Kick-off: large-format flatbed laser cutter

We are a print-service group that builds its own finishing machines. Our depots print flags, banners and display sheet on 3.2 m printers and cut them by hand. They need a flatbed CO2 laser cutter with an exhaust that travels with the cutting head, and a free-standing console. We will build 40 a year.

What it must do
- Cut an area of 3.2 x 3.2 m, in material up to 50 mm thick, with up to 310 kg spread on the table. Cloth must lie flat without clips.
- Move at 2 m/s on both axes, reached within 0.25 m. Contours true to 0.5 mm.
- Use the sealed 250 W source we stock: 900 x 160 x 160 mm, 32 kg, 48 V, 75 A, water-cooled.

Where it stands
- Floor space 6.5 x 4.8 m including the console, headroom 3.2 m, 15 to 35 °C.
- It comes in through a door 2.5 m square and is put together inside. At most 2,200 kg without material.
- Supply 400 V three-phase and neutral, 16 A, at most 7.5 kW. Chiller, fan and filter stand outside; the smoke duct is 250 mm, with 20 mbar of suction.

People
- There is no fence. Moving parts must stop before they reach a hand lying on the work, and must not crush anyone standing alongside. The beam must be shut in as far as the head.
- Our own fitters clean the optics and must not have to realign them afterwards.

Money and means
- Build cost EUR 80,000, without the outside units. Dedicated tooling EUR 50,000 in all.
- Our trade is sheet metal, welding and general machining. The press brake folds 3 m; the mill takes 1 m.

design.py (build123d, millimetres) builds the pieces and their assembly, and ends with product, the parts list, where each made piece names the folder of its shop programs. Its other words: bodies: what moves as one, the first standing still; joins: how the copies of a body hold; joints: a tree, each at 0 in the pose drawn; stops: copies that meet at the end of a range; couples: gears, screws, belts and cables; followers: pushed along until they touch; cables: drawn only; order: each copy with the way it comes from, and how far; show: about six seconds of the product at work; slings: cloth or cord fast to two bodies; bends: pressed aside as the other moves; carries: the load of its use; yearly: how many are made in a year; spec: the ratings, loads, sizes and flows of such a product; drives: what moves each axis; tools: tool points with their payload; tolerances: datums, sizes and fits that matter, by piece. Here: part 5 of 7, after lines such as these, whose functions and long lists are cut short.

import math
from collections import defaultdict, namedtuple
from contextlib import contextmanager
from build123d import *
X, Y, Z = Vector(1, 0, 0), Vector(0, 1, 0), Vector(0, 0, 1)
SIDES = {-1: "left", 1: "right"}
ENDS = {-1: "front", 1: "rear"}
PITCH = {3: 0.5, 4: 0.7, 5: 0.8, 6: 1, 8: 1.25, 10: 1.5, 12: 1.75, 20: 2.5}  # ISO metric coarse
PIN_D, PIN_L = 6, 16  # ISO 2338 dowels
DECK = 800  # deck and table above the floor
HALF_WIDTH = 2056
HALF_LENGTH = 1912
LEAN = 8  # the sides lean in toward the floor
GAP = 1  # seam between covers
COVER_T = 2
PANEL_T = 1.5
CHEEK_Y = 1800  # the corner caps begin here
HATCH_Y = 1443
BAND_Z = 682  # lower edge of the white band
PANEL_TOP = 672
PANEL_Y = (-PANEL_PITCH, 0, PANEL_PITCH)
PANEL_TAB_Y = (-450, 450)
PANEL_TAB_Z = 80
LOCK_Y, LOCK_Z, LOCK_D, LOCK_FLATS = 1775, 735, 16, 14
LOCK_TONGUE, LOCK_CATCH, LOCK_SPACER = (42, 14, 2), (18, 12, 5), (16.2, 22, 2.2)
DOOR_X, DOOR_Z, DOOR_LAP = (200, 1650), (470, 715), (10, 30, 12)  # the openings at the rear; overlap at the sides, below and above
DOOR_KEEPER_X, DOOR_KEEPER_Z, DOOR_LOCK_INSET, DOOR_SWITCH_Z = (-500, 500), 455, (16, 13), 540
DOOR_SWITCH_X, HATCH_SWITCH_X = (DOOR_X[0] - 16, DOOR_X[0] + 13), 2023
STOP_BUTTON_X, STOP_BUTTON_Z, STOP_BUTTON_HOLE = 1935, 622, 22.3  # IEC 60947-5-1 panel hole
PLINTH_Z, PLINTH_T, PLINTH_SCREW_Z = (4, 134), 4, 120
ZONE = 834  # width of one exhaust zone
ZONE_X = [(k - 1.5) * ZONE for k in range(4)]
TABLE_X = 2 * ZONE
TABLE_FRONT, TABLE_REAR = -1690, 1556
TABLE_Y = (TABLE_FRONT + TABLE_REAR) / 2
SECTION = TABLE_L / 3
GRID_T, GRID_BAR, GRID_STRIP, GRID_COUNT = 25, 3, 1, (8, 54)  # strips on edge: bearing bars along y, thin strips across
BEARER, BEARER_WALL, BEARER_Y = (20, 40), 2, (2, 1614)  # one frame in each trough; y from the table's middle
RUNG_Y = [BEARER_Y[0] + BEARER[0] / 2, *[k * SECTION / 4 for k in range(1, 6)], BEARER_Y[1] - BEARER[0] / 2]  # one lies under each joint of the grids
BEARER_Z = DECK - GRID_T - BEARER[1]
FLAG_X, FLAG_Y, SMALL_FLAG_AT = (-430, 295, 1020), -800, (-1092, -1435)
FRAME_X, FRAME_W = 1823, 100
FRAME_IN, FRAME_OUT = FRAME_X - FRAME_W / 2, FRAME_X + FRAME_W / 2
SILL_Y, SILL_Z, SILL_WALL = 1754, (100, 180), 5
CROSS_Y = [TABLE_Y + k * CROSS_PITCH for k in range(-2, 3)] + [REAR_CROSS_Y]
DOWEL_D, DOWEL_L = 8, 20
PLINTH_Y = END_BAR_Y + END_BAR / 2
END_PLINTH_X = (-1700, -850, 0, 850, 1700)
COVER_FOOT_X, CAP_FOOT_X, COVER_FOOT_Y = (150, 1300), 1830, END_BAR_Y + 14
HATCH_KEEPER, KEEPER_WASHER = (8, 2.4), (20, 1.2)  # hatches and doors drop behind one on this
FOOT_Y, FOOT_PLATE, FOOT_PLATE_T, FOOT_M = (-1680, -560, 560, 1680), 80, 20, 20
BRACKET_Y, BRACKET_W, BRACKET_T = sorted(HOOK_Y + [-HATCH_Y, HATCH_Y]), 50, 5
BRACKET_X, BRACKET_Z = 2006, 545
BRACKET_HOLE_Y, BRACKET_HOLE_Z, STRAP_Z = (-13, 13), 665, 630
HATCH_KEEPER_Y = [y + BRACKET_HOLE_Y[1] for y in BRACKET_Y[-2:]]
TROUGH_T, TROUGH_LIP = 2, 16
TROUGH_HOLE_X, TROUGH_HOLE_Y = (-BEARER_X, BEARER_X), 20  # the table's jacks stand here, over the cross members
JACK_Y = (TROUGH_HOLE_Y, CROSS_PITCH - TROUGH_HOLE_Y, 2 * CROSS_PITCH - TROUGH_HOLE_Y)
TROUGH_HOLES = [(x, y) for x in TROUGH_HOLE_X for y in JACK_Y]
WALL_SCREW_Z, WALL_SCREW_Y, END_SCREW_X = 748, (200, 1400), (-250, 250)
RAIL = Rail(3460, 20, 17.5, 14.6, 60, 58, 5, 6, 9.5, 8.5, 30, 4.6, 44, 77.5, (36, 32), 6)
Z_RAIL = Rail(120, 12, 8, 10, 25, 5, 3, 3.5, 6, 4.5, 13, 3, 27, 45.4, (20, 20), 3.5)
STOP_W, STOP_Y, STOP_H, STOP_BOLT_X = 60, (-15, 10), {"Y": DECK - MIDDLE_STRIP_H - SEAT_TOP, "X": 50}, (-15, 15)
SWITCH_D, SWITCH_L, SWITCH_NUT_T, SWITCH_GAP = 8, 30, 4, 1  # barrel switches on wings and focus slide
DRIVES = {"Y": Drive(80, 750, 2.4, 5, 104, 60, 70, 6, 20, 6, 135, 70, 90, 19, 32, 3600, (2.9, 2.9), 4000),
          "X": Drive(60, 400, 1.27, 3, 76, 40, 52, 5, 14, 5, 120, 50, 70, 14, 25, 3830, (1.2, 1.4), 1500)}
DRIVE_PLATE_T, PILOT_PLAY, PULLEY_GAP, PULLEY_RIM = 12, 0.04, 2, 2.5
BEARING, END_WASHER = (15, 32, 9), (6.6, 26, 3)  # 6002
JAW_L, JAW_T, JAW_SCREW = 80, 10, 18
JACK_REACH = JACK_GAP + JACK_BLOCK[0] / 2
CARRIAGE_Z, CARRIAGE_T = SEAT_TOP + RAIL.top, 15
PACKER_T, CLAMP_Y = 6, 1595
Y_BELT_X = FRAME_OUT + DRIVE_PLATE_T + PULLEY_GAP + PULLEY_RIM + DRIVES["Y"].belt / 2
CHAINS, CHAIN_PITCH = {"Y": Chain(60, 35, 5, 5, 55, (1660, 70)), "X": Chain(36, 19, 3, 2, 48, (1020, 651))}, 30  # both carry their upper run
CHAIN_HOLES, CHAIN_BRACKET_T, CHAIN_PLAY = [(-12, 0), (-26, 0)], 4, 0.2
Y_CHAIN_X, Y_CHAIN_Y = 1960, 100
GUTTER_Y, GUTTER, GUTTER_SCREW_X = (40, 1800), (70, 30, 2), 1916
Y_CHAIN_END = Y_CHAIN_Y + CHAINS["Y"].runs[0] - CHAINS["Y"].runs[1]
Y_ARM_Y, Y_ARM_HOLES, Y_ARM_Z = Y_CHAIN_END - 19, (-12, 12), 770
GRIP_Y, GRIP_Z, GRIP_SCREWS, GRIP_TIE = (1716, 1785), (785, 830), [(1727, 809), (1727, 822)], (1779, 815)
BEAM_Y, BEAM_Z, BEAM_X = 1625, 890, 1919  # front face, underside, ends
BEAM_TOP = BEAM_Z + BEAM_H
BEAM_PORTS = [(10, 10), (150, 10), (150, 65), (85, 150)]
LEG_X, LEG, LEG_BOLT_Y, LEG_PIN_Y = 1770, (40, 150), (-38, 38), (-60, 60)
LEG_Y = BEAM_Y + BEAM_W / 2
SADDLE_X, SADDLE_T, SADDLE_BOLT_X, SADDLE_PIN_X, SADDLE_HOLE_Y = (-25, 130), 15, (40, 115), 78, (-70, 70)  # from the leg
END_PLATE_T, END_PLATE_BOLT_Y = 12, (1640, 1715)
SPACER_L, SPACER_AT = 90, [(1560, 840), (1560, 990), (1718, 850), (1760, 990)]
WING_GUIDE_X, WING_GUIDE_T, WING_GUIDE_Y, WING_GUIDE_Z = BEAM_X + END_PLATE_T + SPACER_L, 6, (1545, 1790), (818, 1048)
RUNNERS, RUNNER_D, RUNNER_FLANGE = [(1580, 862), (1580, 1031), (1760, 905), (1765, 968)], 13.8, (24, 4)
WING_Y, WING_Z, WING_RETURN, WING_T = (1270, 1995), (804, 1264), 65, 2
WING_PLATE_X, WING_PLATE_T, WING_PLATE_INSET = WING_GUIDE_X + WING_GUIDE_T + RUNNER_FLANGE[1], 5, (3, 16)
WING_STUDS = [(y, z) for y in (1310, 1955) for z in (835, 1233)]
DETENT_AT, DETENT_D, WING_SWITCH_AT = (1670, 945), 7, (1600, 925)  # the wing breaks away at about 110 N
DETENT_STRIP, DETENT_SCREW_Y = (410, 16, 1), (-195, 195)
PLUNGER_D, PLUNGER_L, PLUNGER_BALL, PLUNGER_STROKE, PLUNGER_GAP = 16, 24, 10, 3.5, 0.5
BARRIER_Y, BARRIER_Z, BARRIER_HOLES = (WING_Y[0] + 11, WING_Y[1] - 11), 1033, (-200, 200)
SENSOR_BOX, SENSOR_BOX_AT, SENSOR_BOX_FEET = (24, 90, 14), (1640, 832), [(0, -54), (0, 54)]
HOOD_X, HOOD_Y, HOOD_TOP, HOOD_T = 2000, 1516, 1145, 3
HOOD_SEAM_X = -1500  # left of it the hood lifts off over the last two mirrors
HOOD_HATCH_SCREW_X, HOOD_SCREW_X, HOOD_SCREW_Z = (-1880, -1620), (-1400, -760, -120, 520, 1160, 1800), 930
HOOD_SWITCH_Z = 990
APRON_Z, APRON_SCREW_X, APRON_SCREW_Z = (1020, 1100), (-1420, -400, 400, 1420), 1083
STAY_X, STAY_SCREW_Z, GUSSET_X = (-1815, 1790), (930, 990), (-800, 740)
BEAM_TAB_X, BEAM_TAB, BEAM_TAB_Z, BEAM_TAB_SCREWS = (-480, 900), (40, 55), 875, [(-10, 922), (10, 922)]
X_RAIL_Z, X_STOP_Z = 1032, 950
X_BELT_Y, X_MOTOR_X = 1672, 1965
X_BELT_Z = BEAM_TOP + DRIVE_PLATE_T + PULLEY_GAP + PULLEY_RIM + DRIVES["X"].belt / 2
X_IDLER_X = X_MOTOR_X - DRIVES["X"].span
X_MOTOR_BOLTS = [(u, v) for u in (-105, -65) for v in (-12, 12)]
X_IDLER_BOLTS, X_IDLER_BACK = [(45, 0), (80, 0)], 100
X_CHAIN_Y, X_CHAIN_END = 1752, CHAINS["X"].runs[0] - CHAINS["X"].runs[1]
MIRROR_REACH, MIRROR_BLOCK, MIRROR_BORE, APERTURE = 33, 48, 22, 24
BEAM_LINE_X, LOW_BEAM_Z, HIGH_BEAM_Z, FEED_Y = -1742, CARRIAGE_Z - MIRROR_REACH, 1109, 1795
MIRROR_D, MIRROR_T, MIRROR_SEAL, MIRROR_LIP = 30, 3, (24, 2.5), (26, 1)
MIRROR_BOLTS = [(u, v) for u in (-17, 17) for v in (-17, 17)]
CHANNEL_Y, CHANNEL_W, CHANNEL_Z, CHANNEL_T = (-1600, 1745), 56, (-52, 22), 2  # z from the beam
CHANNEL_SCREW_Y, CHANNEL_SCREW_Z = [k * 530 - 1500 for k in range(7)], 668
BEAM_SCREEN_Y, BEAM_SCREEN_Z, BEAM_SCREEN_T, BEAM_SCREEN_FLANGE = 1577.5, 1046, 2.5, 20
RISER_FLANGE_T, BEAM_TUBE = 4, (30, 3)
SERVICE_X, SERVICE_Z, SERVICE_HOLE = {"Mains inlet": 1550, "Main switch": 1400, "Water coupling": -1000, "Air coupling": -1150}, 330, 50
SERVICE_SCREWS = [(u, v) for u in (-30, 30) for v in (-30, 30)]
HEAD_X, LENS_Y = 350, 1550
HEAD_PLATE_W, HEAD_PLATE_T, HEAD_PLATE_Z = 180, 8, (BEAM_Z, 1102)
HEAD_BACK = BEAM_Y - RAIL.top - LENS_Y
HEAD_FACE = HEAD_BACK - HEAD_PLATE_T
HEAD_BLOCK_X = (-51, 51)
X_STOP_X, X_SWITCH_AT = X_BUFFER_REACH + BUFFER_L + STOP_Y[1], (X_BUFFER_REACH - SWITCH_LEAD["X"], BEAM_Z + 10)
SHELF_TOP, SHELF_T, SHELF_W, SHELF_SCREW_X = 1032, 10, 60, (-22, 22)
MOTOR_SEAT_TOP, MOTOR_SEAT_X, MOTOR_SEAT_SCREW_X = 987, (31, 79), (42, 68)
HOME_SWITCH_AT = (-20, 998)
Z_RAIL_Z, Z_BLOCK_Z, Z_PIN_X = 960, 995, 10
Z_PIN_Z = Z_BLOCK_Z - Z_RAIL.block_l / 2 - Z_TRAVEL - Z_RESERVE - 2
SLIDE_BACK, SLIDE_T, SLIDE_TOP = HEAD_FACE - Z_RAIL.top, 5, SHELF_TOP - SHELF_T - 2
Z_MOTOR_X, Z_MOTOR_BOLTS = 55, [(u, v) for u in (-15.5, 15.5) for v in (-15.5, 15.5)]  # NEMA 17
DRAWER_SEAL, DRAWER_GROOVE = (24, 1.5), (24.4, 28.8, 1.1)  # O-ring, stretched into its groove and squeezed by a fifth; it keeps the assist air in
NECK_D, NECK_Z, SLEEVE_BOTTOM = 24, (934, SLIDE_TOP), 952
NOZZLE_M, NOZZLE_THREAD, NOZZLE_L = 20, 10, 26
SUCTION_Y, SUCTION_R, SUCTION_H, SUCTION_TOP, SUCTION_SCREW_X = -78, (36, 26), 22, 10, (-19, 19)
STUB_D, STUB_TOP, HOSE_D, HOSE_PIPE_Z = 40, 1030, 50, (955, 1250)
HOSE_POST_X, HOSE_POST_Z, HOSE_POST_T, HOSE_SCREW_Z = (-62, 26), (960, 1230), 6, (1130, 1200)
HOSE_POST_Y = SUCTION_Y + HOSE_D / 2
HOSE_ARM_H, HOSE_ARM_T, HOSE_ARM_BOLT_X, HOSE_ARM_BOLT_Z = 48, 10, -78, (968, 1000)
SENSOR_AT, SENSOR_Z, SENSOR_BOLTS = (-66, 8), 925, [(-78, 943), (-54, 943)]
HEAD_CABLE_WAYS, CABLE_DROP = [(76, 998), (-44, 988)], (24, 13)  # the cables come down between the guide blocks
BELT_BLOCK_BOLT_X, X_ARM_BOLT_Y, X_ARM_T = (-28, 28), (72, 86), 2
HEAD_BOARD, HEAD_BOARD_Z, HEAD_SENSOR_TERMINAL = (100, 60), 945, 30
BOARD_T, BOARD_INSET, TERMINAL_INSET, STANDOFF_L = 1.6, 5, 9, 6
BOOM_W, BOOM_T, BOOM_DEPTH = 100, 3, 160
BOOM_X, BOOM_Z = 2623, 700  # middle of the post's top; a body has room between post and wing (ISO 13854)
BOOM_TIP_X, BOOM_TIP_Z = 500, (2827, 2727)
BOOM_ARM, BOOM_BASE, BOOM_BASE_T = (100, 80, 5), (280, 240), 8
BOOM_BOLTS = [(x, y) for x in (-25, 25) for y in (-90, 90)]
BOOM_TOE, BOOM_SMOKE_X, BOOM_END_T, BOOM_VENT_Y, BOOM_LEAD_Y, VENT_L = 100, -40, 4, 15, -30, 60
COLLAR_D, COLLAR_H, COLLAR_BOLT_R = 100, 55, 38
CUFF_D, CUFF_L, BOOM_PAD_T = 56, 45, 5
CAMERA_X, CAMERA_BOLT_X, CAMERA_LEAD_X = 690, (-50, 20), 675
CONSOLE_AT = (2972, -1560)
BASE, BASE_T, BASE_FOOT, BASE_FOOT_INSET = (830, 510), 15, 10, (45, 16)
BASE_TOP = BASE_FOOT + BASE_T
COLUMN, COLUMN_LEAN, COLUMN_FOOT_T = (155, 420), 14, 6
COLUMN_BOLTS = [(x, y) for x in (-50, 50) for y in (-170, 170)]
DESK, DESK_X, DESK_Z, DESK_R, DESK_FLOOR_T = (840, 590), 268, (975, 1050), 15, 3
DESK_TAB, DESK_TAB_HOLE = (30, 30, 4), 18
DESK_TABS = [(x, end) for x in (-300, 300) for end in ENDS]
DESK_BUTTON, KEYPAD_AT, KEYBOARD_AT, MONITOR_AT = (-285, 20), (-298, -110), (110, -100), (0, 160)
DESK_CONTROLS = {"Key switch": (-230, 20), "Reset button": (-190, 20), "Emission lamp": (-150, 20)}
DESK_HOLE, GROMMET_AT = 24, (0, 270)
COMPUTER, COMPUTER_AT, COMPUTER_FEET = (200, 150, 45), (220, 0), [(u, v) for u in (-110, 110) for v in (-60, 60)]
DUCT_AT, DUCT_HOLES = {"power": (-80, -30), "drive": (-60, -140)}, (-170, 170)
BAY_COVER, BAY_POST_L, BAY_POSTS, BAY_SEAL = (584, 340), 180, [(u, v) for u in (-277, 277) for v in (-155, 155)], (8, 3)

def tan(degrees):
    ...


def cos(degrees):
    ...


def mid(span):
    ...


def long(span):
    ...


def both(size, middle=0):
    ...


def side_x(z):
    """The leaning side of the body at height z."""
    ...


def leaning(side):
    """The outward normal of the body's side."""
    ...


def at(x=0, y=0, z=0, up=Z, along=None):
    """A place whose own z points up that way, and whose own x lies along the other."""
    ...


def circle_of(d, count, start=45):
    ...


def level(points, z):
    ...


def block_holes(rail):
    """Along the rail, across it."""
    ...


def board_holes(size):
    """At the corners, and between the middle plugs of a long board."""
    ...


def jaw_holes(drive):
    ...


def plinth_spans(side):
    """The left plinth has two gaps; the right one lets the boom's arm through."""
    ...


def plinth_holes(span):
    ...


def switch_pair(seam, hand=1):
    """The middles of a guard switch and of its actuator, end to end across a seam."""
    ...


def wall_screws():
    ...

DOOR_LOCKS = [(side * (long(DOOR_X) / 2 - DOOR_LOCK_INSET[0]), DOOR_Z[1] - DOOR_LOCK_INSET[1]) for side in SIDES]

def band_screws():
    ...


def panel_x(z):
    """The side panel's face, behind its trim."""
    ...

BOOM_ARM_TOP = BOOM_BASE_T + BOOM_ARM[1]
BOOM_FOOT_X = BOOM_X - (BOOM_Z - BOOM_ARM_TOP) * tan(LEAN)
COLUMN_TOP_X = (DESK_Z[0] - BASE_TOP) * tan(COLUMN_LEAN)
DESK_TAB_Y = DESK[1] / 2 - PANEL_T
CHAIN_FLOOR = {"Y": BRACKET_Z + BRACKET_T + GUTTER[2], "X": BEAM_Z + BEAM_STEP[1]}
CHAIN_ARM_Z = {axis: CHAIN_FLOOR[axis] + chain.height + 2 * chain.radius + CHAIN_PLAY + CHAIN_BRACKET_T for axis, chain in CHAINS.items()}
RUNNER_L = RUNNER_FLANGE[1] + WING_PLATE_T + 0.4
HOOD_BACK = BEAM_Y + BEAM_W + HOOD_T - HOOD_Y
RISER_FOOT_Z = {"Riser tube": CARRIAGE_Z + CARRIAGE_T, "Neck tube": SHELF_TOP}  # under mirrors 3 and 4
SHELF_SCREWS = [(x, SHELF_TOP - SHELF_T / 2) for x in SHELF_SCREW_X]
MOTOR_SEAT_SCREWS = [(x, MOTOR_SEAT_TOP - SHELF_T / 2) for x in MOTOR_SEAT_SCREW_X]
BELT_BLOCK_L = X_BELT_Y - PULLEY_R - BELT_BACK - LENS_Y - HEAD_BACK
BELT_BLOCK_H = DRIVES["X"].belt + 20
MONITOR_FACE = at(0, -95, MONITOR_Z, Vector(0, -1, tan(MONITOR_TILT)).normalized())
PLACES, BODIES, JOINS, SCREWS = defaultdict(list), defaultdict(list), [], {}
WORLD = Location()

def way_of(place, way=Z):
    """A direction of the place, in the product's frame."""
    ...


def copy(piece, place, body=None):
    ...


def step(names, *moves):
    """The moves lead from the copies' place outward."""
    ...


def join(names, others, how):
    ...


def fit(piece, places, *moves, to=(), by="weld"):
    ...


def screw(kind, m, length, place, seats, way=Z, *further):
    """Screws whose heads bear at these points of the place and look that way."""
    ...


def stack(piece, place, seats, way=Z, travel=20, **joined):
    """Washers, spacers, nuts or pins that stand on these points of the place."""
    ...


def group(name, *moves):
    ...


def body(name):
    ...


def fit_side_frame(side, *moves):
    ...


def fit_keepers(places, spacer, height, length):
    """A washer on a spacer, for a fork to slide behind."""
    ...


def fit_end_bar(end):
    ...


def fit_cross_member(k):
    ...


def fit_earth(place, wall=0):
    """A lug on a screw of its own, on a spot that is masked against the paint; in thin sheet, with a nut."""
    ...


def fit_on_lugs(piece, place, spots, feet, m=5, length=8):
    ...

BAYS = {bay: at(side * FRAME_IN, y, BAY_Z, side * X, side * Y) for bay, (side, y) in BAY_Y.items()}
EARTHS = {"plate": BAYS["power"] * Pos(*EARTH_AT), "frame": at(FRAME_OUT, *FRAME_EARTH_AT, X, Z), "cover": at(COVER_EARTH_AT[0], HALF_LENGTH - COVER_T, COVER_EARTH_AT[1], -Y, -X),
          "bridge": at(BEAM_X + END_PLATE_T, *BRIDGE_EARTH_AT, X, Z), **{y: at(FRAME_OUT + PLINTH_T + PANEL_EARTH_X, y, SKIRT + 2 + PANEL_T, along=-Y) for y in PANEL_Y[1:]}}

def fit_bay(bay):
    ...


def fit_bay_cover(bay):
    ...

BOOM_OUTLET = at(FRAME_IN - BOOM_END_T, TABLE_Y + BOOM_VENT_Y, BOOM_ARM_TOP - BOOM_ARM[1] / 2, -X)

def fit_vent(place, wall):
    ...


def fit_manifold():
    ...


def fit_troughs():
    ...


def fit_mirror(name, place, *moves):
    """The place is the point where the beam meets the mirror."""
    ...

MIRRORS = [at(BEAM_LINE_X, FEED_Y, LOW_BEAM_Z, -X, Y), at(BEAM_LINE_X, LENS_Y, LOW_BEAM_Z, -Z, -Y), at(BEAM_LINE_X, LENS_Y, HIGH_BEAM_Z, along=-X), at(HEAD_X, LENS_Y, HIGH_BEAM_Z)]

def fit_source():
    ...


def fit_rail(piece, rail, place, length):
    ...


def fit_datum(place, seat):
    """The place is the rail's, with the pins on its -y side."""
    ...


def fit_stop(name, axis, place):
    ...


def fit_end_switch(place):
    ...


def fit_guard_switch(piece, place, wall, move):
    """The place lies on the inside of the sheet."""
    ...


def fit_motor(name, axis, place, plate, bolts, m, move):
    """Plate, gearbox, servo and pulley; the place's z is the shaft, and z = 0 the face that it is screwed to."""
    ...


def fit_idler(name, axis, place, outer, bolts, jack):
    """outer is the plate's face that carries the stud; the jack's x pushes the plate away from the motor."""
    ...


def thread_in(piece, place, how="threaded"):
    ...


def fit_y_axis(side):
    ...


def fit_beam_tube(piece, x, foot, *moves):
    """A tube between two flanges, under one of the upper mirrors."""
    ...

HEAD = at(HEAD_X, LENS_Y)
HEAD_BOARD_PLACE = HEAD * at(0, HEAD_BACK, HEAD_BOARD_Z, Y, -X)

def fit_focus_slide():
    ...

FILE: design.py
def fit_head():
    face = lambda points, t=0: [(x, HEAD_FACE - t, z) for x, z in points]
    with group("head plate", -250 * Y):
        plate = fit("Head plate", HEAD * Pos(0, 0, X_RAIL_Z))
        stack("Lead grommet", HEAD, [(x, HEAD_BACK, z) for x, z in HEAD_CABLE_WAYS], Y, to=plate, by="press")
        with group("head board", 5 * Y, -100 * Z):
            holes = board_holes(HEAD_BOARD)
            fit("Head board", HEAD_BOARD_PLACE * Pos(0, 0, STANDOFF_L))
            fit("Board standoff", [HEAD_BOARD_PLACE * at(u, v, STANDOFF_L, -Z) for u, v in holes], -20 * Y)
            stack("Nut M3", HEAD_BOARD_PLACE, level(holes, STANDOFF_L + BOARD_T))
        screw("Cap", 3, 12, HEAD_BOARD_PLACE, level(holes, -HEAD_PLATE_T), -Z)
        fit_rail("Focus rail", Z_RAIL, HEAD * at(0, HEAD_FACE, Z_RAIL_Z, -Y, Z), 8)
        fit("Shelf", HEAD * Pos(0, 0, SHELF_TOP), -30 * Y)
        fit("Motor seat", HEAD * Pos(0, 0, MOTOR_SEAT_TOP), -30 * Y)
        screw("Cap", 4, 12, HEAD, [(x, HEAD_BACK - 4.5, z) for x, z in SHELF_SCREWS + MOTOR_SEAT_SCREWS], Y)
        fit("Barrel switch", HEAD * at(HOME_SWITCH_AT[0], SLIDE_BACK + SWITCH_GAP, HOME_SWITCH_AT[1], -Y), 40 * Y)
        stack("Switch nut", HEAD, [(HOME_SWITCH_AT[0], HEAD_BACK, HOME_SWITCH_AT[1])], Y)
        fit("Belt block", HEAD * Pos(0, HEAD_BACK, X_BELT_Z), 30 * Y)
        screw("Button", 6, 20, HEAD, face([(x, X_BELT_Z) for x in BELT_BLOCK_BOLT_X]), -Y)
    bolts = [(x + u, X_RAIL_Z + v) for x in HEAD_BLOCK_X for u, v in block_holes(RAIL)]
    stack("Washer M5", HEAD, face(bolts), -Y)
    screw("Button", 5, 14, HEAD, face(bolts, 1), -Y)
    with group("last mirror", 150 * Z):
        neck = fit_beam_tube("Neck tube", HEAD_X, RISER_FOOT_Z["Neck tube"])
        fit_mirror("mirror 4", MIRRORS[3], 30 * Z)
        for u, v in MIRROR_BOLTS:
            screw("Cap", 4, 10, MIRRORS[3], [(u, v, -MIRROR_REACH - RISER_FLANGE_T)], -Z, 5 * u * X)
    screw("Cap", 4, 20, neck, level(MIRROR_BOLTS, -SHELF_T), -Z)
    stack("Nut M4", neck, level(MIRROR_BOLTS, RISER_FLANGE_T), travel=10)
    fit("Beam sleeve", HEAD * Pos(0, 0, SLEEVE_BOTTOM), -30 * Z)
    screw("Set", 4, 10, HEAD, [(0, -BEAM_TUBE[0] / 2 - 10, SHELF_TOP - SHELF_T / 2)], -Y)
    motor = HEAD * Pos(Z_MOTOR_X, 0, MOTOR_SEAT_TOP)
    step([copy("Focus motor", motor), copy("Focus screw", motor, "focus screw")], 130 * Z)
    for u, v in Z_MOTOR_BOLTS:
        screw("Cap", 3, 14, motor, [(u, v, -SHELF_T)], -Z)
    with body("focus"):
        fit_focus_slide()
    fit("Stop pin", HEAD * at(Z_PIN_X, HEAD_BACK, Z_PIN_Z, -Y), 20 * Y, -60 * Z, to=plate, by="press")
    with group("height sensor", -150 * X):
        fit("Sensor bracket", HEAD * Pos(SENSOR_AT[0], 0, SENSOR_Z))
        fit("Height sensor", HEAD * at(*SENSOR_AT, SENSOR_Z - 30, -Z), 60 * Z)
        stack("Sensor nut", HEAD, [(*SENSOR_AT, SENSOR_Z)], -Z, 40)
    screw("Cap", 5, 10, HEAD, face(SENSOR_BOLTS, 3), -Y)
    fit("Hose arm", HEAD * Pos(0, 0, HOSE_POST_Z[0]), -150 * X)
    screw("Cap", 6, 18, HEAD, face([(HOSE_ARM_BOLT_X, z) for z in HOSE_ARM_BOLT_Z], HOSE_ARM_T), -Y)
    with group("hose post", 300 * Z):
        fit("Hose post", HEAD * Pos(0, HOSE_POST_Y, HOSE_POST_Z[0]))
        pipe = fit("Hose pipe", HEAD * Pos(0, SUCTION_Y, HOSE_PIPE_Z[0]), -30 * Y)
        screw("Button", 4, 10, HEAD, [(0, HOSE_POST_Y + HOSE_POST_T, z) for z in HOSE_SCREW_Z], Y)
    screw("Cap", 5, 16, HEAD, [(HOSE_POST_X[0] + HOSE_ARM_T / 2, HOSE_POST_Y, z) for z in HOSE_ARM_BOLT_Z], -Y)
    fit("Hose clip", HEAD * Pos(0, SUCTION_Y, HOSE_POST_Z[1] + 2), 40 * Z, to=pipe, by="clamp")  # the hose's wall lies between them


def fit_end_plate(side):
    out, x = side * X, side * (BEAM_X + END_PLATE_T)
    with group(f"{SIDES[side]} end plate", 60 * out, 200 * Z):
        fit("End plate", at(side * (BEAM_X + END_PLATE_T / 2), BEAM_Y, BEAM_Z, X))
        fit("Belt plate", at(side * BEAM_X, BEAM_Y, CARRIAGE_Z + CARRIAGE_T / 2, side * Z, out), -30 * out)
        screw("Cap", 8, 30, WORLD, [(x, y, CARRIAGE_Z + CARRIAGE_T / 2) for y in END_PLATE_BOLT_Y], out)
    screw("Cap", 8, 30, WORLD, [(x, BEAM_Y + y, BEAM_Z + z) for y, z in BEAM_PORTS], out)
    jaw = at(side * Y_BELT_X, CLAMP_Y, CARRIAGE_Z - PACKER_T, along=Y)
    fit("Belt packer", jaw, 150 * out)
    fit("Y belt jaw", jaw, -6 * Z, 150 * out)
    screw("Cap", 4, 25, jaw, level(jaw_holes(DRIVES["Y"]), -JAW_T), -Z)
    if side > 0:
        fit_earth(EARTHS["bridge"])
        fit("Cable clamp", at(BEAM_X - PANEL_T, *GRIP_TIE, X), 80 * Y)
        stack("Clamp spacer", WORLD, [(BEAM_X, *GRIP_TIE)], X)
        fit("Cable clamp", at(x, *GRIP_TIE, X), 20 * X)
        screw("Button", 4, 20, WORLD, [(x + PANEL_T, y, z) for y, z in GRIP_SCREWS + [GRIP_TIE]], X)
        stack("Nut M4", WORLD, [(BEAM_X - PANEL_T, y, z) for y, z in GRIP_SCREWS + [GRIP_TIE]], -X)
        arm = at(x, Y_ARM_Y, Y_ARM_Z)
        with group("Y chain end", 35 * Z, 30 * X, 300 * Z):
            fit("Y chain arm", arm)
            fit_chain_bracket("Y", at(Y_CHAIN_X, Y_CHAIN_END, CHAIN_ARM_Z["Y"], along=Y), 3)
        screw("Cap", 5, 12, arm, [(3, y, 0) for y in Y_ARM_HOLES], X)


def fit_chain_bracket(axis, place, arm):
    fit(f"{axis} chain bracket", place, -30 * Z)
    screw("Button", 4, 6, place, level(CHAIN_HOLES, arm))


BALL_SEATED = math.sqrt(PLUNGER_BALL ** 2 - DETENT_D ** 2) / 2 - PLUNGER_GAP + PLUNGER_STROKE - PLUNGER_BALL / 2  # how far the ball is pressed in while it sits in its hole

def fit_wing(side):
    name, out = SIDES[side], side * X
    on = lambda x, points: [(side * x, y, z) for y, z in points]
    face, track, outer = WING_GUIDE_X + WING_GUIDE_T, WING_PLATE_X - DETENT_STRIP[2], WING_PLATE_X + WING_PLATE_T
    stack("Wing spacer", WORLD, on(BEAM_X + END_PLATE_T, SPACER_AT), out)
    with group(f"{name} wing guide", 80 * out):
        fit("Wing guide", at(side * (face - WING_GUIDE_T / 2), mid(WING_GUIDE_Y), mid(WING_GUIDE_Z), X))
        fit_on_lugs("Sensor box", at(side * WING_GUIDE_X, *SENSOR_BOX_AT, -out, Z), [(0, 0)], SENSOR_BOX_FEET, 4, 8)
        nose = at(side * (track - PLUNGER_GAP), *DETENT_AT, out)
        step([copy("Ball plunger", nose), copy("Plunger ball", nose * Pos(0, 0, -BALL_SEATED), f"{name} ball")], -40 * out)
        fit("Barrel switch", at(side * face, *WING_SWITCH_AT, out), -40 * out)
        stack("Switch nut", WORLD, on(WING_GUIDE_X, [WING_SWITCH_AT]), -out, 40)
    screw("Button", 6, 16, WORLD, on(face, SPACER_AT), out)
    stack("Wing runner", WORLD, on(face, RUNNERS), out)
    with body(f"{name} wing"), group(f"{name} wing plate", 80 * out):
        fit("Wing plate", at(side * (WING_PLATE_X + WING_PLATE_T / 2), mid(WING_Y), mid(WING_Z), X))
        fit("Detent strip", at(side * mid((track, WING_PLATE_X)), *DETENT_AT, X), -30 * out)
        screw("Button", 4, 6, WORLD, on(track, [(DETENT_AT[0] + y, DETENT_AT[1]) for y in DETENT_SCREW_Y]), -out)
        for y in BARRIER_Y:
            fit("Light barrier", at(side * WING_PLATE_X, y, BARRIER_Z, -out), -30 * out)
            screw("Cap", 4, 12, WORLD, on(outer, [(y, BARRIER_Z + z) for z in BARRIER_HOLES]), out)
        screw("Button", 5, 6, WORLD, on(WING_PLATE_X, [WING_SWITCH_AT]), -out)  # the switch sees its head while the wing is in the middle
    stack("Pulley washer", WORLD, on(face + RUNNER_L, RUNNERS), out)
    screw("Cap", 6, 20, WORLD, on(face + RUNNER_L + END_WASHER[2], RUNNERS), out)
    with body(f"{name} wing"):
        with group(f"{name} wing shell", 100 * out):
            wing = fit("Wing", at(side * HALF_WIDTH, mid(WING_Y), mid(WING_Z), along=out))
            stack("Wing standoff", WORLD, on(HALF_WIDTH, WING_STUDS), -out, 30, to=wing, by="press")
        screw("Button", 5, 16, WORLD, on(WING_PLATE_X, WING_STUDS), -out)


def fit_beam():
    with body("bridge"):
        with group("beam", 12 * Z, 10 * Y, 250 * Z):
            beam, rail = fit("Bridge beam", at(0, BEAM_Y, BEAM_Z)), at(0, BEAM_Y, X_RAIL_Z, -Y)
            fit_datum(rail, beam)
            fit_rail("Rail", RAIL, rail, 18)
            with body("head"):
                for x in HEAD_BLOCK_X:
                    fit("Guide block", at(HEAD_X + x, BEAM_Y, X_RAIL_Z, -Y), (BEAM_X + 60 - HEAD_X - x) * X)
            for side in SIDES:
                stop = at(side * X_STOP_X, BEAM_Y, X_STOP_Z, -Y, side * Z)
                fit_stop(f"X {SIDES[side]} stop", "X", stop)
                screw("Cap", 6, 60, stop, [(u, 0, STOP_H["X"]) for u in STOP_BOLT_X])
                fit_end_switch(at(side * X_SWITCH_AT[0], BEAM_Y, X_SWITCH_AT[1], -Y))
        screw("Cap", 8, 30, WORLD, [(side * (LEG_X + x), LEG_Y + y, BEAM_Z - SADDLE_T) for side in SIDES for x in SADDLE_BOLT_X for y in SADDLE_HOLE_Y], -Z)
        for side in SIDES:
            fit_end_plate(side)


def fit_hood():
    inside = lambda x: at(x, HOOD_Y + HOOD_BACK - HOOD_T, HOOD_SWITCH_Z, -Y)
    switch_x, magnet_x = switch_pair(-HOOD_SEAM_X, -1)
    with group("hood", 300 * Z):
        hood = fit("Hood", at(0, HOOD_Y, HOOD_TOP))
        screen = fit("Beam screen", at(0, BEAM_SCREEN_Y, HOOD_TOP - HOOD_T), -30 * Z, to=hood)
        fit("Hood end", at(HOOD_X + WING_T / 2, HOOD_Y, HOOD_TOP), 30 * X, to=hood)
        apron = fit("Apron", at(0, HOOD_Y, mid(APRON_Z)), -30 * Y)
        screw("Button", 4, 10, WORLD, [(x, HOOD_Y - HOOD_T, APRON_SCREW_Z) for x in APRON_SCREW_X], -Y)
        stack("Nut M4", WORLD, [(x, HOOD_Y + HOOD_T, APRON_SCREW_Z) for x in APRON_SCREW_X], Y)
        fit_guard_switch("Guard switch", inside(switch_x), HOOD_T, -30 * Y)
    screw("Button", 5, 10, WORLD, [(x, HOOD_Y + HOOD_BACK, HOOD_SCREW_Z) for x in HOOD_SCREW_X], Y)
    for piece, wall in (("Front lip", apron), ("Rear lip", screen)):
        join(thread_in(piece, at(0, LENS_Y)), wall, "glue")
    with group("hood hatch", 300 * Z):
        hatch = fit("Hood hatch", at(0, HOOD_Y, HOOD_TOP))
        fit("Hood end", at(-HOOD_X - WING_T / 2, HOOD_Y, HOOD_TOP), -30 * X, to=hatch)
        fit_guard_switch("Guard magnet", inside(magnet_x), HOOD_T, -30 * Y)
    screw("Button", 5, 10, WORLD, [(x, HOOD_Y + HOOD_BACK, HOOD_SCREW_Z) for x in HOOD_HATCH_SCREW_X], Y)


def fit_bridge():
    with body("bridge"):
        for side in SIDES:
            fit_wing(side)
        with body("head"):
            fit_head()
        fit_motor("X", "X", at(X_MOTOR_X, X_BELT_Y, BEAM_TOP), "X motor plate", X_MOTOR_BOLTS, 6, 350 * Z)
        idler = at(X_IDLER_X, X_BELT_Y, BEAM_TOP)
        fit_idler("X", "X", idler, idler * Pos(0, 0, DRIVE_PLATE_T), X_IDLER_BOLTS, idler * at(X_IDLER_BACK + JACK_REACH, along=-X))
        thread_in("X belt", at(X_MOTOR_X, X_BELT_Y, X_BELT_Z, along=-X))
        floor = at(0, X_CHAIN_Y, CHAIN_FLOOR["X"])
        fit("X energy chain", floor * Pos(0, 0, CHAINS["X"].height / 2), 150 * Z)
        screw("Button", 4, 8, floor, level(CHAIN_HOLES, 2))
        with body("head"):
            jaw = HEAD * at(0, HEAD_BACK + BELT_BLOCK_L, X_BELT_Z, -Y)
            fit("X belt jaw", jaw, 6 * Y, 80 * Z)
            screw("Cap", 4, 20, jaw, level(jaw_holes(DRIVES["X"]), -JAW_T), -Z)
            arm = HEAD * Pos(0, 0, X_BELT_Z + BELT_BLOCK_H / 2)
            with group("X chain end", 80 * Z):
                fit("X chain arm", arm)
                fit_chain_bracket("X", at(X_CHAIN_END, X_CHAIN_Y, CHAIN_ARM_Z["X"]), X_ARM_T)
            screw("Cap", 4, 10, arm, [(0, y, X_ARM_T) for y in X_ARM_BOLT_Y])
        for piece, spots in (("Hood stay", STAY_X), ("Beam gusset", GUSSET_X)):
            fit(piece, [at(x, BEAM_Y, BEAM_Z) for x in spots], -200 * Y)
            screw("Button", 5, 10, WORLD, [(x + 18, BEAM_Y - 3, z) for x in spots for z in STAY_SCREW_Z], -Y)
        fit("Beam tab", [at(x, BEAM_Y, BEAM_TAB_Z) for x in BEAM_TAB_X], -30 * Y)
        screw("Button", 5, 10, WORLD, [(x + u, BEAM_Y - 3, z) for x in BEAM_TAB_X for u, z in BEAM_TAB_SCREWS], -Y)
        fit_hood()


def fit_y_chain():
    fit("Gutter", at(Y_CHAIN_X, 0, BRACKET_Z + BRACKET_T), 250 * Z)
    screw("Button", 5, 8, WORLD, [(GUTTER_SCREW_X, y, CHAIN_FLOOR["Y"]) for y in BRACKET_Y if y > 0])
    floor = at(Y_CHAIN_X, Y_CHAIN_Y, CHAIN_FLOOR["Y"], along=Y)
    fit("Y energy chain", floor * Pos(0, 0, CHAINS["Y"].height / 2), 250 * Z)
    screw("Button", 4, 8, floor, level(CHAIN_HOLES, 2))
    stack("Nut M4", floor, level(CHAIN_HOLES, -GUTTER[2]), -Z)


def fit_boom():
    top, slant = at(BOOM_X, TABLE_Y, BOOM_Z), at(BOOM_FOOT_X, TABLE_Y, BOOM_ARM_TOP, Vector(tan(LEAN), 0, 1).normalized(), leaning(1))
    with group("boom", 2000 * X):
        base = fit("Boom base", at(BOOM_FOOT_X, TABLE_Y))
        arm = fit("Boom arm", at(BOOM_FOOT_X, TABLE_Y, BOOM_ARM_TOP - BOOM_ARM[1] / 2), 30 * Z, to=base)
        fit("Boom flange", at(FRAME_X, TABLE_Y, BOOM_ARM_TOP), 30 * Z, to=arm)
        post = fit("Boom post", slant, 30 * Z, to=arm)
        inner = at(FRAME_IN, TABLE_Y, BOOM_ARM_TOP - BOOM_ARM[1] / 2)
        lid = fit("Boom arm end", inner, -30 * X, to=arm)
        fit_vent(BOOM_OUTLET, lid)
        sides = fit("Boom side", top * Pos(0, (BOOM_T - BOOM_W) / 2), -30 * Y, to=post)
        straps = [name for edge in ("Outer", "Inner") for part in ("strap", "tip strap") for name in fit(f"{edge} {part}", top, 150 * Y, to=sides)]
        tip = at(BOOM_TIP_X, TABLE_Y, BOOM_TIP_Z[1])
        pad = fit("Boom pad", tip * Pos(0, 0, BOOM_T), 150 * Y, to=straps[-1:])
        sides += fit("Boom side", top * Pos(0, (BOOM_W - BOOM_T) / 2), 30 * Y, to=post + straps)
        fit("Boom nose", tip, -80 * X, to=sides)
        stack("Lead grommet", inner, [(-BOOM_END_T, BOOM_LEAD_Y, 0)], -X, to=lid, by="press")
        lead = CAMERA_LEAD_X - BOOM_TIP_X
        fit("Lead grommet", tip * Pos(lead, 0, BOOM_T + BOOM_PAD_T), 15 * Z, -lead * X, -60 * Z, to=pad, by="press")
        fit("Lead grommet", at(BOOM_FOOT_X, TABLE_Y, BOOM_ARM_TOP - BOOM_ARM[2], -Z), -15 * Z, 150 * X, to=arm, by="press")
        fit("Tube plug", at(BOOM_FOOT_X + BOOM_TOE, TABLE_Y, BOOM_ARM_TOP - BOOM_ARM[1] / 2), 40 * X, to=arm, by="press")
        fit("Hose collar", tip * Pos(0, 0, -COLLAR_H), -30 * Z)
        screw("Cap", 5, 65, tip, level(circle_of(2 * COLLAR_BOLT_R, 3, 0), -COLLAR_H), -Z)
        fit("Hose cuff", tip * Pos(0, 0, -COLLAR_H), -60 * Z)
        screw("Set", 6, 20, tip, [(0, CUFF_D / 2 + 20, -COLLAR_H / 2)], Y)
        camera = at(CAMERA_X, TABLE_Y, BOOM_TIP_Z[1])
        step([copy("Camera", camera), copy("Camera lamp", camera)], -80 * Z)
        screw("Cap", 5, 16, camera, [(x, 0, -8) for x in CAMERA_BOLT_X], -Z)
    screw("Cap", 10, 16, at(FRAME_X, TABLE_Y), level(BOOM_BOLTS, SILL_Z[0] + SILL_WALL), Z, long(SILL_Z) * Z, 300 * X, 900 * Z)


def fit_stop_button(place, wall, guard):
    """The place lies on the panel's face."""
    out, seat = way_of(place), place * Pos(0, 0, 3 if guard else 0)
    if guard:
        fit("Stop guard", place, out * 50)
    step([copy("Stop button", seat), copy("Stop button head", seat)], out * 60)
    fit("Stop button contacts", place * Pos(0, 0, -wall), out * -30)


def fit_plinths():
    for side in SIDES:
        for part, span in plinth_spans(side).items():
            fit(f"Plinth {SIDES[side]} {part}", at(side * (FRAME_OUT + PLINTH_T / 2), mid(span)), 200 * side * X)
            screw("Button", 5, 10, WORLD, [(side * (FRAME_OUT + PLINTH_T), y, PLINTH_SCREW_Z) for y in plinth_holes(span)], side * X)
    for end in ENDS:
        fit("End plinth", at(0, end * (PLINTH_Y + PLINTH_T / 2)), 200 * end * Y)
        screw("Button", 5, 10, WORLD, [(x, end * (PLINTH_Y + PLINTH_T), PLINTH_SCREW_Z) for x in END_PLINTH_X], end * Y)


def fit_cam_lock(place, spacer=0):
    """The place lies on the sheet's face, and its x along the tongue."""
    out = way_of(place)
    fit("Cam lock", place, out * 30)
    if spacer:
        fit("Lock spacer", place * Pos(0, 0, -COVER_T - spacer), out * -15)
    fit("Cam lock tongue", place * Pos(0, 0, -COVER_T - spacer), out * -15, way_of(place, X) * 80)


COVERS = {(-1, -1): "Front cover", (-1, 1): "Front cover right", (1, -1): "Rear cover left", (1, 1): "Rear cover"}


def fit_cover_half(end, side, *moves, to=()):
    out, face = end * Y, at(0, end * HALF_LENGTH, 0, along=end * X)
    cover = fit(COVERS[end, side], face, *moves, to=to)
    fit("Deck angle", at(side * ZONE, TABLE_REAR if end > 0 else TABLE_FRONT, DECK - COVER_T, out, end * X), -80 * Z, to=cover)
    fit("Cover foot", [face * Pos(side * end * x, -COVER_T, SILL_Z[1]) for x in COVER_FOOT_X], -400 * out, to=cover)
    return cover


def fit_rear_cover(side):
    door = at(side * mid(DOOR_X), HALF_LENGTH + COVER_T / 2, along=side * X)
    with group(f"rear {SIDES[side]} cover", 40 * Y, 70 * Z, 400 * Y):
        fit_cover_half(1, side)
        for piece, x in SERVICE_X.items():
            if side * x > 0:
                unit = at(x, HALF_LENGTH, SERVICE_Z, Y)
                fit(piece, unit, 80 * Y)
                screw("Cap", 4, 12, unit, level(SERVICE_SCREWS, 5))
                stack("Nut M4", unit, level(SERVICE_SCREWS, -COVER_T), -Z)
        if side > 0:
            fit_earth(EARTHS["cover"], COVER_T)
        fit_guard_switch("Guard switch", at(side * DOOR_SWITCH_X[0], HALF_LENGTH - COVER_T, DOOR_SWITCH_Z, -Y, Z), COVER_T, -30 * Y)
        keepers = [at(side * mid(DOOR_X) + x, HALF_LENGTH, DOOR_KEEPER_Z, Y) for x in DOOR_KEEPER_X]
        fit_keepers(keepers, "Hatch spacer", HATCH_KEEPER[1], 12)
        fit("Nut M5", [keeper * at(0, 0, -COVER_T, -Z) for keeper in keepers], -20 * Y)
        with group(f"{SIDES[side]} door", 30 * Z, 60 * Y):
            fit("Service door", door)
            fit_guard_switch("Guard magnet", at(side * DOOR_SWITCH_X[1], HALF_LENGTH, DOOR_SWITCH_Z, -Y, Z), COVER_T, -30 * Y)
        for x, z in DOOR_LOCKS:
            fit_cam_lock(at(side * mid(DOOR_X) + x, HALF_LENGTH + COVER_T, z, Y, math.copysign(1, x) * X), LOCK_SPACER[2])


def fit_end_covers():
    with group("front cover", -400 * Y):
        fit_cover_half(-1, 1, 300 * X, to=fit_cover_half(-1, -1))
    for side in SIDES:
        fit_rear_cover(side)
    for end, edge in zip(ENDS, (TABLE_FRONT, TABLE_REAR)):
        screw("Button", 4, 6, WORLD, [(x + u, edge - end * TROUGH_T, WALL_SCREW_Z) for x in ZONE_X for u in END_SCREW_X], -end * Y)


def hatch_lock(side, end):
    return at(side * side_x(LOCK_Z), end * LOCK_Y, LOCK_Z, leaning(side), end * Y)


def fit_band(side):
    out, corner = side * X, at(side * HALF_WIDTH, 0, DECK, along=side * X)
    inside = lambda end, k: at(side * HATCH_SWITCH_X, switch_pair(HATCH_Y, end)[k], BAND_Z + COVER_T, along=Y)
    with group(f"{SIDES[side]} band", 30 * Z, 250 * out):
        fit("Outer strip", corner)
        for end in ENDS:
            fit_guard_switch("Guard switch", inside(end, 0), COVER_T, -120 * out)
    screw("Button", 5, 8, WORLD, [(side * (BRACKET_X + COVER_T), y, BRACKET_HOLE_Z) for y in band_screws()], out)
    for end in ENDS:
        fit_keepers([at(side * BRACKET_X, end * y, BRACKET_HOLE_Z, out) for y in HATCH_KEEPER_Y], "Hatch spacer", HATCH_KEEPER[1], 10)
        with group(f"{ENDS[end]} {SIDES[side]} hatch", 30 * Z, 250 * out):
            fit("Lock hatch A" if side * end > 0 else "Lock hatch B", corner)
            fit_guard_switch("Guard magnet", inside(end, 1), COVER_T, -120 * out)
            fit_cam_lock(hatch_lock(side, end))


def fit_side_cladding(side):
    out = side * X
    for end in ENDS:
        face = at(side * STOP_BUTTON_X, end * HALF_LENGTH, 0, along=end * X)
        with group(f"{ENDS[end]} {SIDES[side]} cap", 400 * end * Y):
            cap = fit(f"Corner cap {ENDS[end]} {SIDES[side]}", face)
            cheek = fit("Cheek", at(side * (HALF_WIDTH - PANEL_T / 2 / cos(LEAN)), end * CHEEK_Y, DECK, leaning(side) * side * end, end * Y), 30 * out, to=cap)
            over_tongue = Pos(CHEEK_Y + GAP + LOCK_CATCH[0] / 2 - LOCK_Y, side * end * (LOCK_TONGUE[1] + GAP + LOCK_CATCH[2]) / 2, -PANEL_T)
            fit("Lock catch", hatch_lock(side, end) * over_tongue, -100 * end * Y, to=cheek)
            fit("Cap strap", at(side * (BRACKET_X + 1.5), end * HATCH_KEEPER_Y[1], STRAP_Z, X, end * Y), -250 * end * Y, to=cap)
            fit("Cover foot", at(side * CAP_FOOT_X, end * (HALF_LENGTH - PANEL_T), SILL_Z[1], along=end * X), -250 * end * Y, to=cap)
            fit_stop_button(face * at(0, 0, STOP_BUTTON_Z, Y), PANEL_T, True)
        screw("Button", 5, 8, WORLD, [(side * (BRACKET_X + 3), end * HATCH_KEEPER_Y[1], STRAP_Z)], out)
    for k, y in enumerate(PANEL_Y, 1):
        place = at(side * (FRAME_OUT + PLINTH_T), y, 0, along=out)
        with group(f"{SIDES[side]} panel {k}", 7 * Z, 190 * out, 40 * Z, -4000 * Y):
            panel = fit("Side panel", place)
            if side > 0 and y in EARTHS:
                fit_earth(EARTHS[y], PANEL_T)
            fit("Panel trim", at(side * panel_x(PANEL_TOP), y, PANEL_TOP, leaning(side), side * Y), 30 * out, to=panel, by="glue")  # foam tape, which lets it creep with the heat
        screw("Button", 4, 6, place, [(PANEL_T, v, PANEL_TAB_Z) for v in PANEL_TAB_Y], X)


def fit_table():
    grids = []
    for zone, x in enumerate(ZONE_X):
        bearers = {}
        for end, moves in ((1, (60 * Z, -400 * Y, 100 * Z)), (-1, (400 * Z,))):
            place, first = at(x, TABLE_Y, BEARER_Z + BEARER[1] / 2, along=end * X), len(TROUGH_HOLES) * (2 * zone + (end > 0))
            with group(f"{ENDS[end]} bearer frame {zone + 1}", *moves):
                rungs = fit("Rung", [place * Pos(0, y) for y in RUNG_Y])
                bearers[end] = [name for u in TROUGH_HOLE_X for name in fit("Bearer", place * Pos(u), way_of(place, X) * math.copysign(30, u), to=rungs)]
            for k in range(len(TROUGH_HOLES)):
                join([bearers[end][k // len(JACK_Y)]], [f"Table jack-{first + k + 1}"], "rests")
        for k in (-1, 0, 1):
            grids += fit("Table grid", at(x, TABLE_Y + k * SECTION, DECK - GRID_T), 30 * Z, to=bearers.get(k, bearers[-1] + bearers[1]), by="rests")
    under = lambda x, k: [grids[3 * int(x // ZONE + 2) + k]]
    for x in FLAG_X:
        fit("Flag", at(x, FLAG_Y, DECK), 30 * Z, to=under(x - ZONE / 2, 1) + under(x - ZONE / 2, 2) + under(x - 1, 1), by="rests")
    fit("Small flag", at(*SMALL_FLAG_AT, DECK, along=-Y), 30 * Z, to=under(-ZONE / 2, 0) + under(ZONE / 2, 0), by="rests")


CONSOLE = at(*CONSOLE_AT)
DESK_TOP = CONSOLE * Pos(DESK_X, 0, DESK_Z[1])


def fit_console():
    slant = CONSOLE * Pos(0, 0, BASE_TOP) * Rot(0, COLUMN_LEAN, 0)
    floor = CONSOLE * Pos(DESK_X, 0, DESK_Z[0])
    with group("console", 300 * X):
        base = fit("Console base", CONSOLE * Pos(0, 0, BASE_FOOT))
        fit("Rubber foot", [CONSOLE * Pos(x, y, BASE_FOOT) for x in both(BASE[0] - 2 * BASE_FOOT_INSET[0]) for y in both(BASE[1] - 2 * BASE_FOOT_INSET[1])], -20 * Z, to=base, by="glue")
        with group("pedestal", 30 * Z):
            column = fit("Column", slant)
            fit("Column foot", CONSOLE * Pos(0, 0, BASE_TOP), 200 * X, to=column)
            fit("Column back", slant * Pos(COLUMN[0] / 2, 0, COLUMN[0] / 2 * tan(COLUMN_LEAN)), 60 * X, to=column)
            desk = fit("Desk floor", floor, 30 * Z, to=column)
        screw("Cap", 6, 20, CONSOLE, level(COLUMN_BOLTS, BASE_FOOT), -Z)
        stack("Floor grommet", CONSOLE, [(0, 0, BASE_FOOT)], -Z, to=base, by="press")
        stack("Floor grommet", floor, [(COLUMN_TOP_X - DESK_X, 0, DESK_FLOOR_T)], to=desk, by="press")
        fit_on_lugs("Computer", floor * Pos(0, 0, DESK_FLOOR_T), [COMPUTER_AT], COMPUTER_FEET, 3, 5)
        with group("desk lid", 100 * Z):
            rim = fit("Desk rim", floor)
            for end in ENDS:
                fit("Desk tab", [floor * at(x, end * DESK_TAB_Y, DESK_FLOOR_T, along=-end * X) for x, e in DESK_TABS if e == end], -50 * Z, to=rim)
            top = fit("Desk top", DESK_TOP, 30 * Z, to=rim)
            fit_stop_button(DESK_TOP * Pos(*DESK_BUTTON), COVER_T, False)
            for piece, spot in DESK_CONTROLS.items():
                fit(piece, DESK_TOP * Pos(*spot), 60 * Z)
                fit("Contact block", DESK_TOP * Pos(*spot, -COVER_T), -30 * Z)
            fit("Desk grommet", DESK_TOP * Pos(*GROMMET_AT), 30 * Z, to=top, by="press")
            fit("Keypad", DESK_TOP * Pos(*KEYPAD_AT), 30 * Z, to=top, by="glue")
        screw("Button", 4, 8, floor, [(x, end * (DESK_TAB_Y - DESK_TAB_HOLE), 0) for x, end in DESK_TABS], -Z)
        fit("Keyboard", DESK_TOP * Pos(*KEYBOARD_AT), 50 * Z, to=top, by="rests")
        monitor = DESK_TOP * Pos(*MONITOR_AT)
        join(step([copy("Monitor", monitor), copy("Monitor screen", monitor * MONITOR_FACE)], 50 * Z)[:1], top, "rests")


fit_side_frame(-1)
fit_side_frame(1, 300 * X)
fit_earth(EARTHS["frame"])
for end in ENDS:
    fit_end_bar(end)
for bay in BAYS:
    fit_bay(bay)
for k in range(len(CROSS_Y)):
    fit_cross_member(k)
    if k == 3:
        fit_manifold()
fit_source()
fit("Beam channel", at(BEAM_LINE_X, 0, LOW_BEAM_Z), 150 * Z)
screw("Button", 5, 10, WORLD, [(BEAM_LINE_X - CHANNEL_W / 2, y, CHANNEL_SCREW_Z) for y in CHANNEL_SCREW_Y], X)
fit_troughs()
fit_y_chain()
for side in SIDES:
    fit_y_axis(side)
    fit(f"Inner strip {SIDES[side]}", at(side * TABLE_X, 0, DECK), 70 * Z, -300 * side * X)
    screw("Button", 4, 8, WORLD, [(side * (TABLE_X - TROUGH_T), y, WALL_SCREW_Z) for y in wall_screws()], -side * X, -40 * side * X, 150 * Z)
fit_beam()
for side in SIDES:
    fit_band(side)
fit_bridge()
fit_boom()
for bay in DUCT_AT:
    fit_bay_cover(bay)
fit_plinths()
fit_end_covers()
for side in SIDES:
    fit_side_cladding(side)
fit_table()
fit_console()


# ======== What each piece is

S235, DC01, STAINLESS = "mild steel S235", "steel DC01", "stainless steel 304"
PLATE_ALU, SHEET_ALU, EXTRUDED = "aluminium 6061-T6", "aluminium 5052-H32", "aluminium 6063-T6"
WHITE, BLACK, GREY, RED, ANODISED, BLACK_ANODISED = "#f4f4f6 paint", "#1b1b1d paint", "#303134 paint", "#d3121c", "aluminium", "#202022 aluminium"
MADE = [
    (S235, BLACK, "Sill left, Sill right, Post, Top beam left, Top beam right, Rail seat, Sill plate, Foot plate, Panel hook, Cross tube, Cross plate, End bar, "
                  "Plinth left front, Plinth left middle, Plinth left rear, Plinth right front, Plinth right rear, End plinth, Console base"),
    ("structural steel S355", BLACK, "Strip bracket"),
    (S235, GREY, "Duct, Duct lid, Duct end, Duct door, Duct hanger, Outlet pipe, Pipe saddle, Spigot, Spigot flange, Actuator bracket, Pot wall, Pot floor"),
    (S235, "zinc steel", "Cross shim, Feed bracket, Y idler plate, X idler plate, Nip guard, Cable clamp, Y chain arm, X chain arm, Power plate, Drive plate, Air plate"),
    (S235, WHITE, "Deck angle, Cover foot, Cap strap, Lock catch, Boom base, Boom arm, Boom arm end, Boom flange, Boom post, Boom vent, Boom side, Outer strap, Outer tip strap, Inner strap, Inner tip strap, "
                  "Boom pad, Boom nose, Column foot, Desk floor, Desk tab"),
    (DC01, WHITE, "Front cover, Front cover right, Rear cover, Rear cover left, Service door, Corner cap front left, Corner cap front right, Corner cap rear left, Corner cap rear right, Cheek, Outer strip, Lock hatch A, Lock hatch B, "
                  "Column, Column back, Desk rim, Desk top"),
    (DC01, GREY, "Side panel, Bay cover"),
    (STAINLESS, "stainless steel", "Flap, Flap shaft, Spigot screen, Mirror holder"),
    ("stainless spring steel 301", "stainless steel", "Detent strip"),
    ("free-cutting steel 11SMnPb30", "blackened steel", "Y idler stud, X idler stud"),
    (EXTRUDED, WHITE, "Inner strip left, Inner strip right, Middle strip, Hood, Hood hatch, Beam screen"),
    (EXTRUDED, RED + " paint", "Apron"),
    (EXTRUDED, "#66696d paint", "Bridge beam"),
    (EXTRUDED, ANODISED, "Gutter, Riser tube, Neck tube"),
    (EXTRUDED, BLACK, "Beam channel"),
    (EXTRUDED, BLACK_ANODISED, "Bearer, Rung, Beam sleeve, Lens neck, Suction stub, Hose pipe"),
    (SHEET_ALU, WHITE, "Hood end, Hood stay, Beam gusset, Wing, Wing plate"),
    (SHEET_ALU, ANODISED, "Riser flange"),
    (SHEET_ALU, BLACK_ANODISED, "Trough, Sensor bracket, Beam tab"),
    (PLATE_ALU, WHITE, "End plate, Leg, Spring leg, Saddle"),
    (PLATE_ALU, ANODISED, "Cradle, Y stop block, X stop block, Y motor plate left, Y motor plate right, X motor plate, Hose post, Jack block, Y belt jaw, X belt jaw, "
                          "Belt packer, Belt plate, Wing guide, Carriage plate left, Carriage plate right, Belt block"),
    (PLATE_ALU, BLACK_ANODISED, "Mirror block, Mirror cap, Head plate, Shelf, Motor seat, Focus slide, Nut block, Lens holder, Lens drawer, Hose arm, Hose collar"),
    (PLATE_ALU, "#9a1c22 aluminium", "Suction hood"),
    ("brass C360", "brass", "Nozzle, Wing runner"),
    ("acrylic", RED + " plastic", "Panel trim"),
    ("FR4", "green plastic", "Control board, Head board"),
]
PIECES = {name: {"folder": name.lower().replace(" ", "_"), "material": material, "finish": finish} for material, finish, names in MADE for name in names.split(", ")}


def threads(m, points, depth, way=Z, pitch=None, male=False):
    return [{"male": male, "d": m, "pitch": pitch or PITCH[m], "from": list(point), "to": list(Vector(point) + way * depth)} for point in points]


def bought(piece, name, material, finish, grams, tapped=None):
    PIECES[piece] = {"bought": name, "material": material, "finish": finish, "grams": grams, **({"threads": tapped} if tapped else {})}


ORIGIN = [(0, 0, 0)]
for piece, grams in (("Flag", 300), ("Small flag", 180)):
    PIECES[piece] = {"bought": "polyester banner cloth", "material": "fabric", "finish": "#6485b0 fabric", "grams": grams, "prop": True}
PIECES["Nozzle"]["threads"] = threads(NOZZLE_M, [(0, 0, 2)], NOZZLE_THREAD - 2, Z, 1, True)
PIECES["Lens holder"]["threads"] = threads(NOZZLE_M, ORIGIN, NOZZLE_THREAD + 2, Z, 1)
for piece, (kind, m, length) in SCREWS.items():
    PIECES[piece] = {"bought": f"{dict(Cap='ISO4762', Button='ISO7380', Set='ISO4026')[kind]} M{m}x{length}"}
for piece, name in {"Nut M3": "ISO4032 M3", "Nut M4": "ISO4032 M4", "Nut M5": "ISO4032 M5", "Nut M6": "ISO4032 M6", "Nut M8": "ISO4032 M8", "Foot nut": "ISO4032 M20", "Washer M5": "ISO7089 M5", "Washer M8": "ISO7089 M8",
                    "Dowel": f"ISO2338 {PIN_D}x{PIN_L}", "Mirror O-ring": "ORING {}x{}".format(*MIRROR_SEAL), "Drawer O-ring": "ORING {}x{}".format(*DRAWER_SEAL), "Rubber foot": "FOOT 30x10",
                    "Bearing inner ring": "BEARING 6002", "Bearing outer ring": "BEARING 6002"}.items():
    PIECES[piece] = {"bought": name}
STEEL, ALU, PLASTIC = ("steel", "steel"), ("aluminium", "aluminium"), ("ABS", "#c9cbcd plastic")
DARK_METAL, DARK_PLASTIC = ("aluminium", BLACK), ("ABS", "#18181a plastic")
bought("Levelling foot", "levelling foot 80, M20 x 100, 20 kN", "steel", "zinc steel", 700, threads(FOOT_M, [(0, 0, 36)], 100, male=True))
bought("Board standoff", "hexagon standoff M3 x 6, male-female", "brass", "brass", 1.5, threads(3, ORIGIN, 6, -Z, male=True) + threads(3, [(0, 0, STANDOFF_L)], 5.5, -Z))
bought("Wing spacer", f"hexagon standoff M6 x {SPACER_L}, 13 across, male-female", "steel", "zinc steel", 100, threads(6, ORIGIN, 10, -Z, male=True) + threads(6, [(0, 0, SPACER_L)], 15, -Z))
bought("Bay post", f"hexagon standoff M5 x {BAY_POST_L}, 8 across, male-female", "steel", "zinc steel", 77, threads(5, ORIGIN, 8, -Z, male=True) + threads(5, [(0, 0, BAY_POST_L)], 12.5, -Z))
bought("Table jack", "adjustable support 120 to 145 with lock nut, stud M8", "steel", "zinc steel", 250, threads(8, ORIGIN, 8, -Z, male=True))
bought("Table grid", f"press-locked aluminium grating, strips {GRID_T} x {GRID_STRIP} on edge", "aluminium", "#3c3d3f aluminium", 4900)
bought("Wing standoff", "self-clinching standoff M5 x 20, blind", "steel", WHITE, 4, threads(5, [(0, 0, 20)], 12, -Z))
bought("Frame dowel", f"grooved pin ISO 8740, {DOWEL_D} x {DOWEL_L}", *STEEL, 8)
bought("Stop pin", "grooved pin ISO 8740, 4 x 18", *STEEL, 1.8)
bought("Keeper spacer", "steel spacer 8 x 5.3 x 4", *STEEL, 0.9)
bought("Hatch spacer", "steel spacer 8 x 5.3 x 2.4", *STEEL, 0.5)
bought("Lock spacer", "steel spacer 22 x 16.2 x 2.2", *STEEL, 3)
bought("Clamp spacer", "steel spacer 7 x 4.3 x 12", *STEEL, 2.3)
bought("Keeper washer", "large or penny washer M5, 20 x 1.2", "steel", "zinc steel", 2.7)
bought("Source spacer", "aluminium spacer 20 x 8.4 x 15", *ALU, 10)
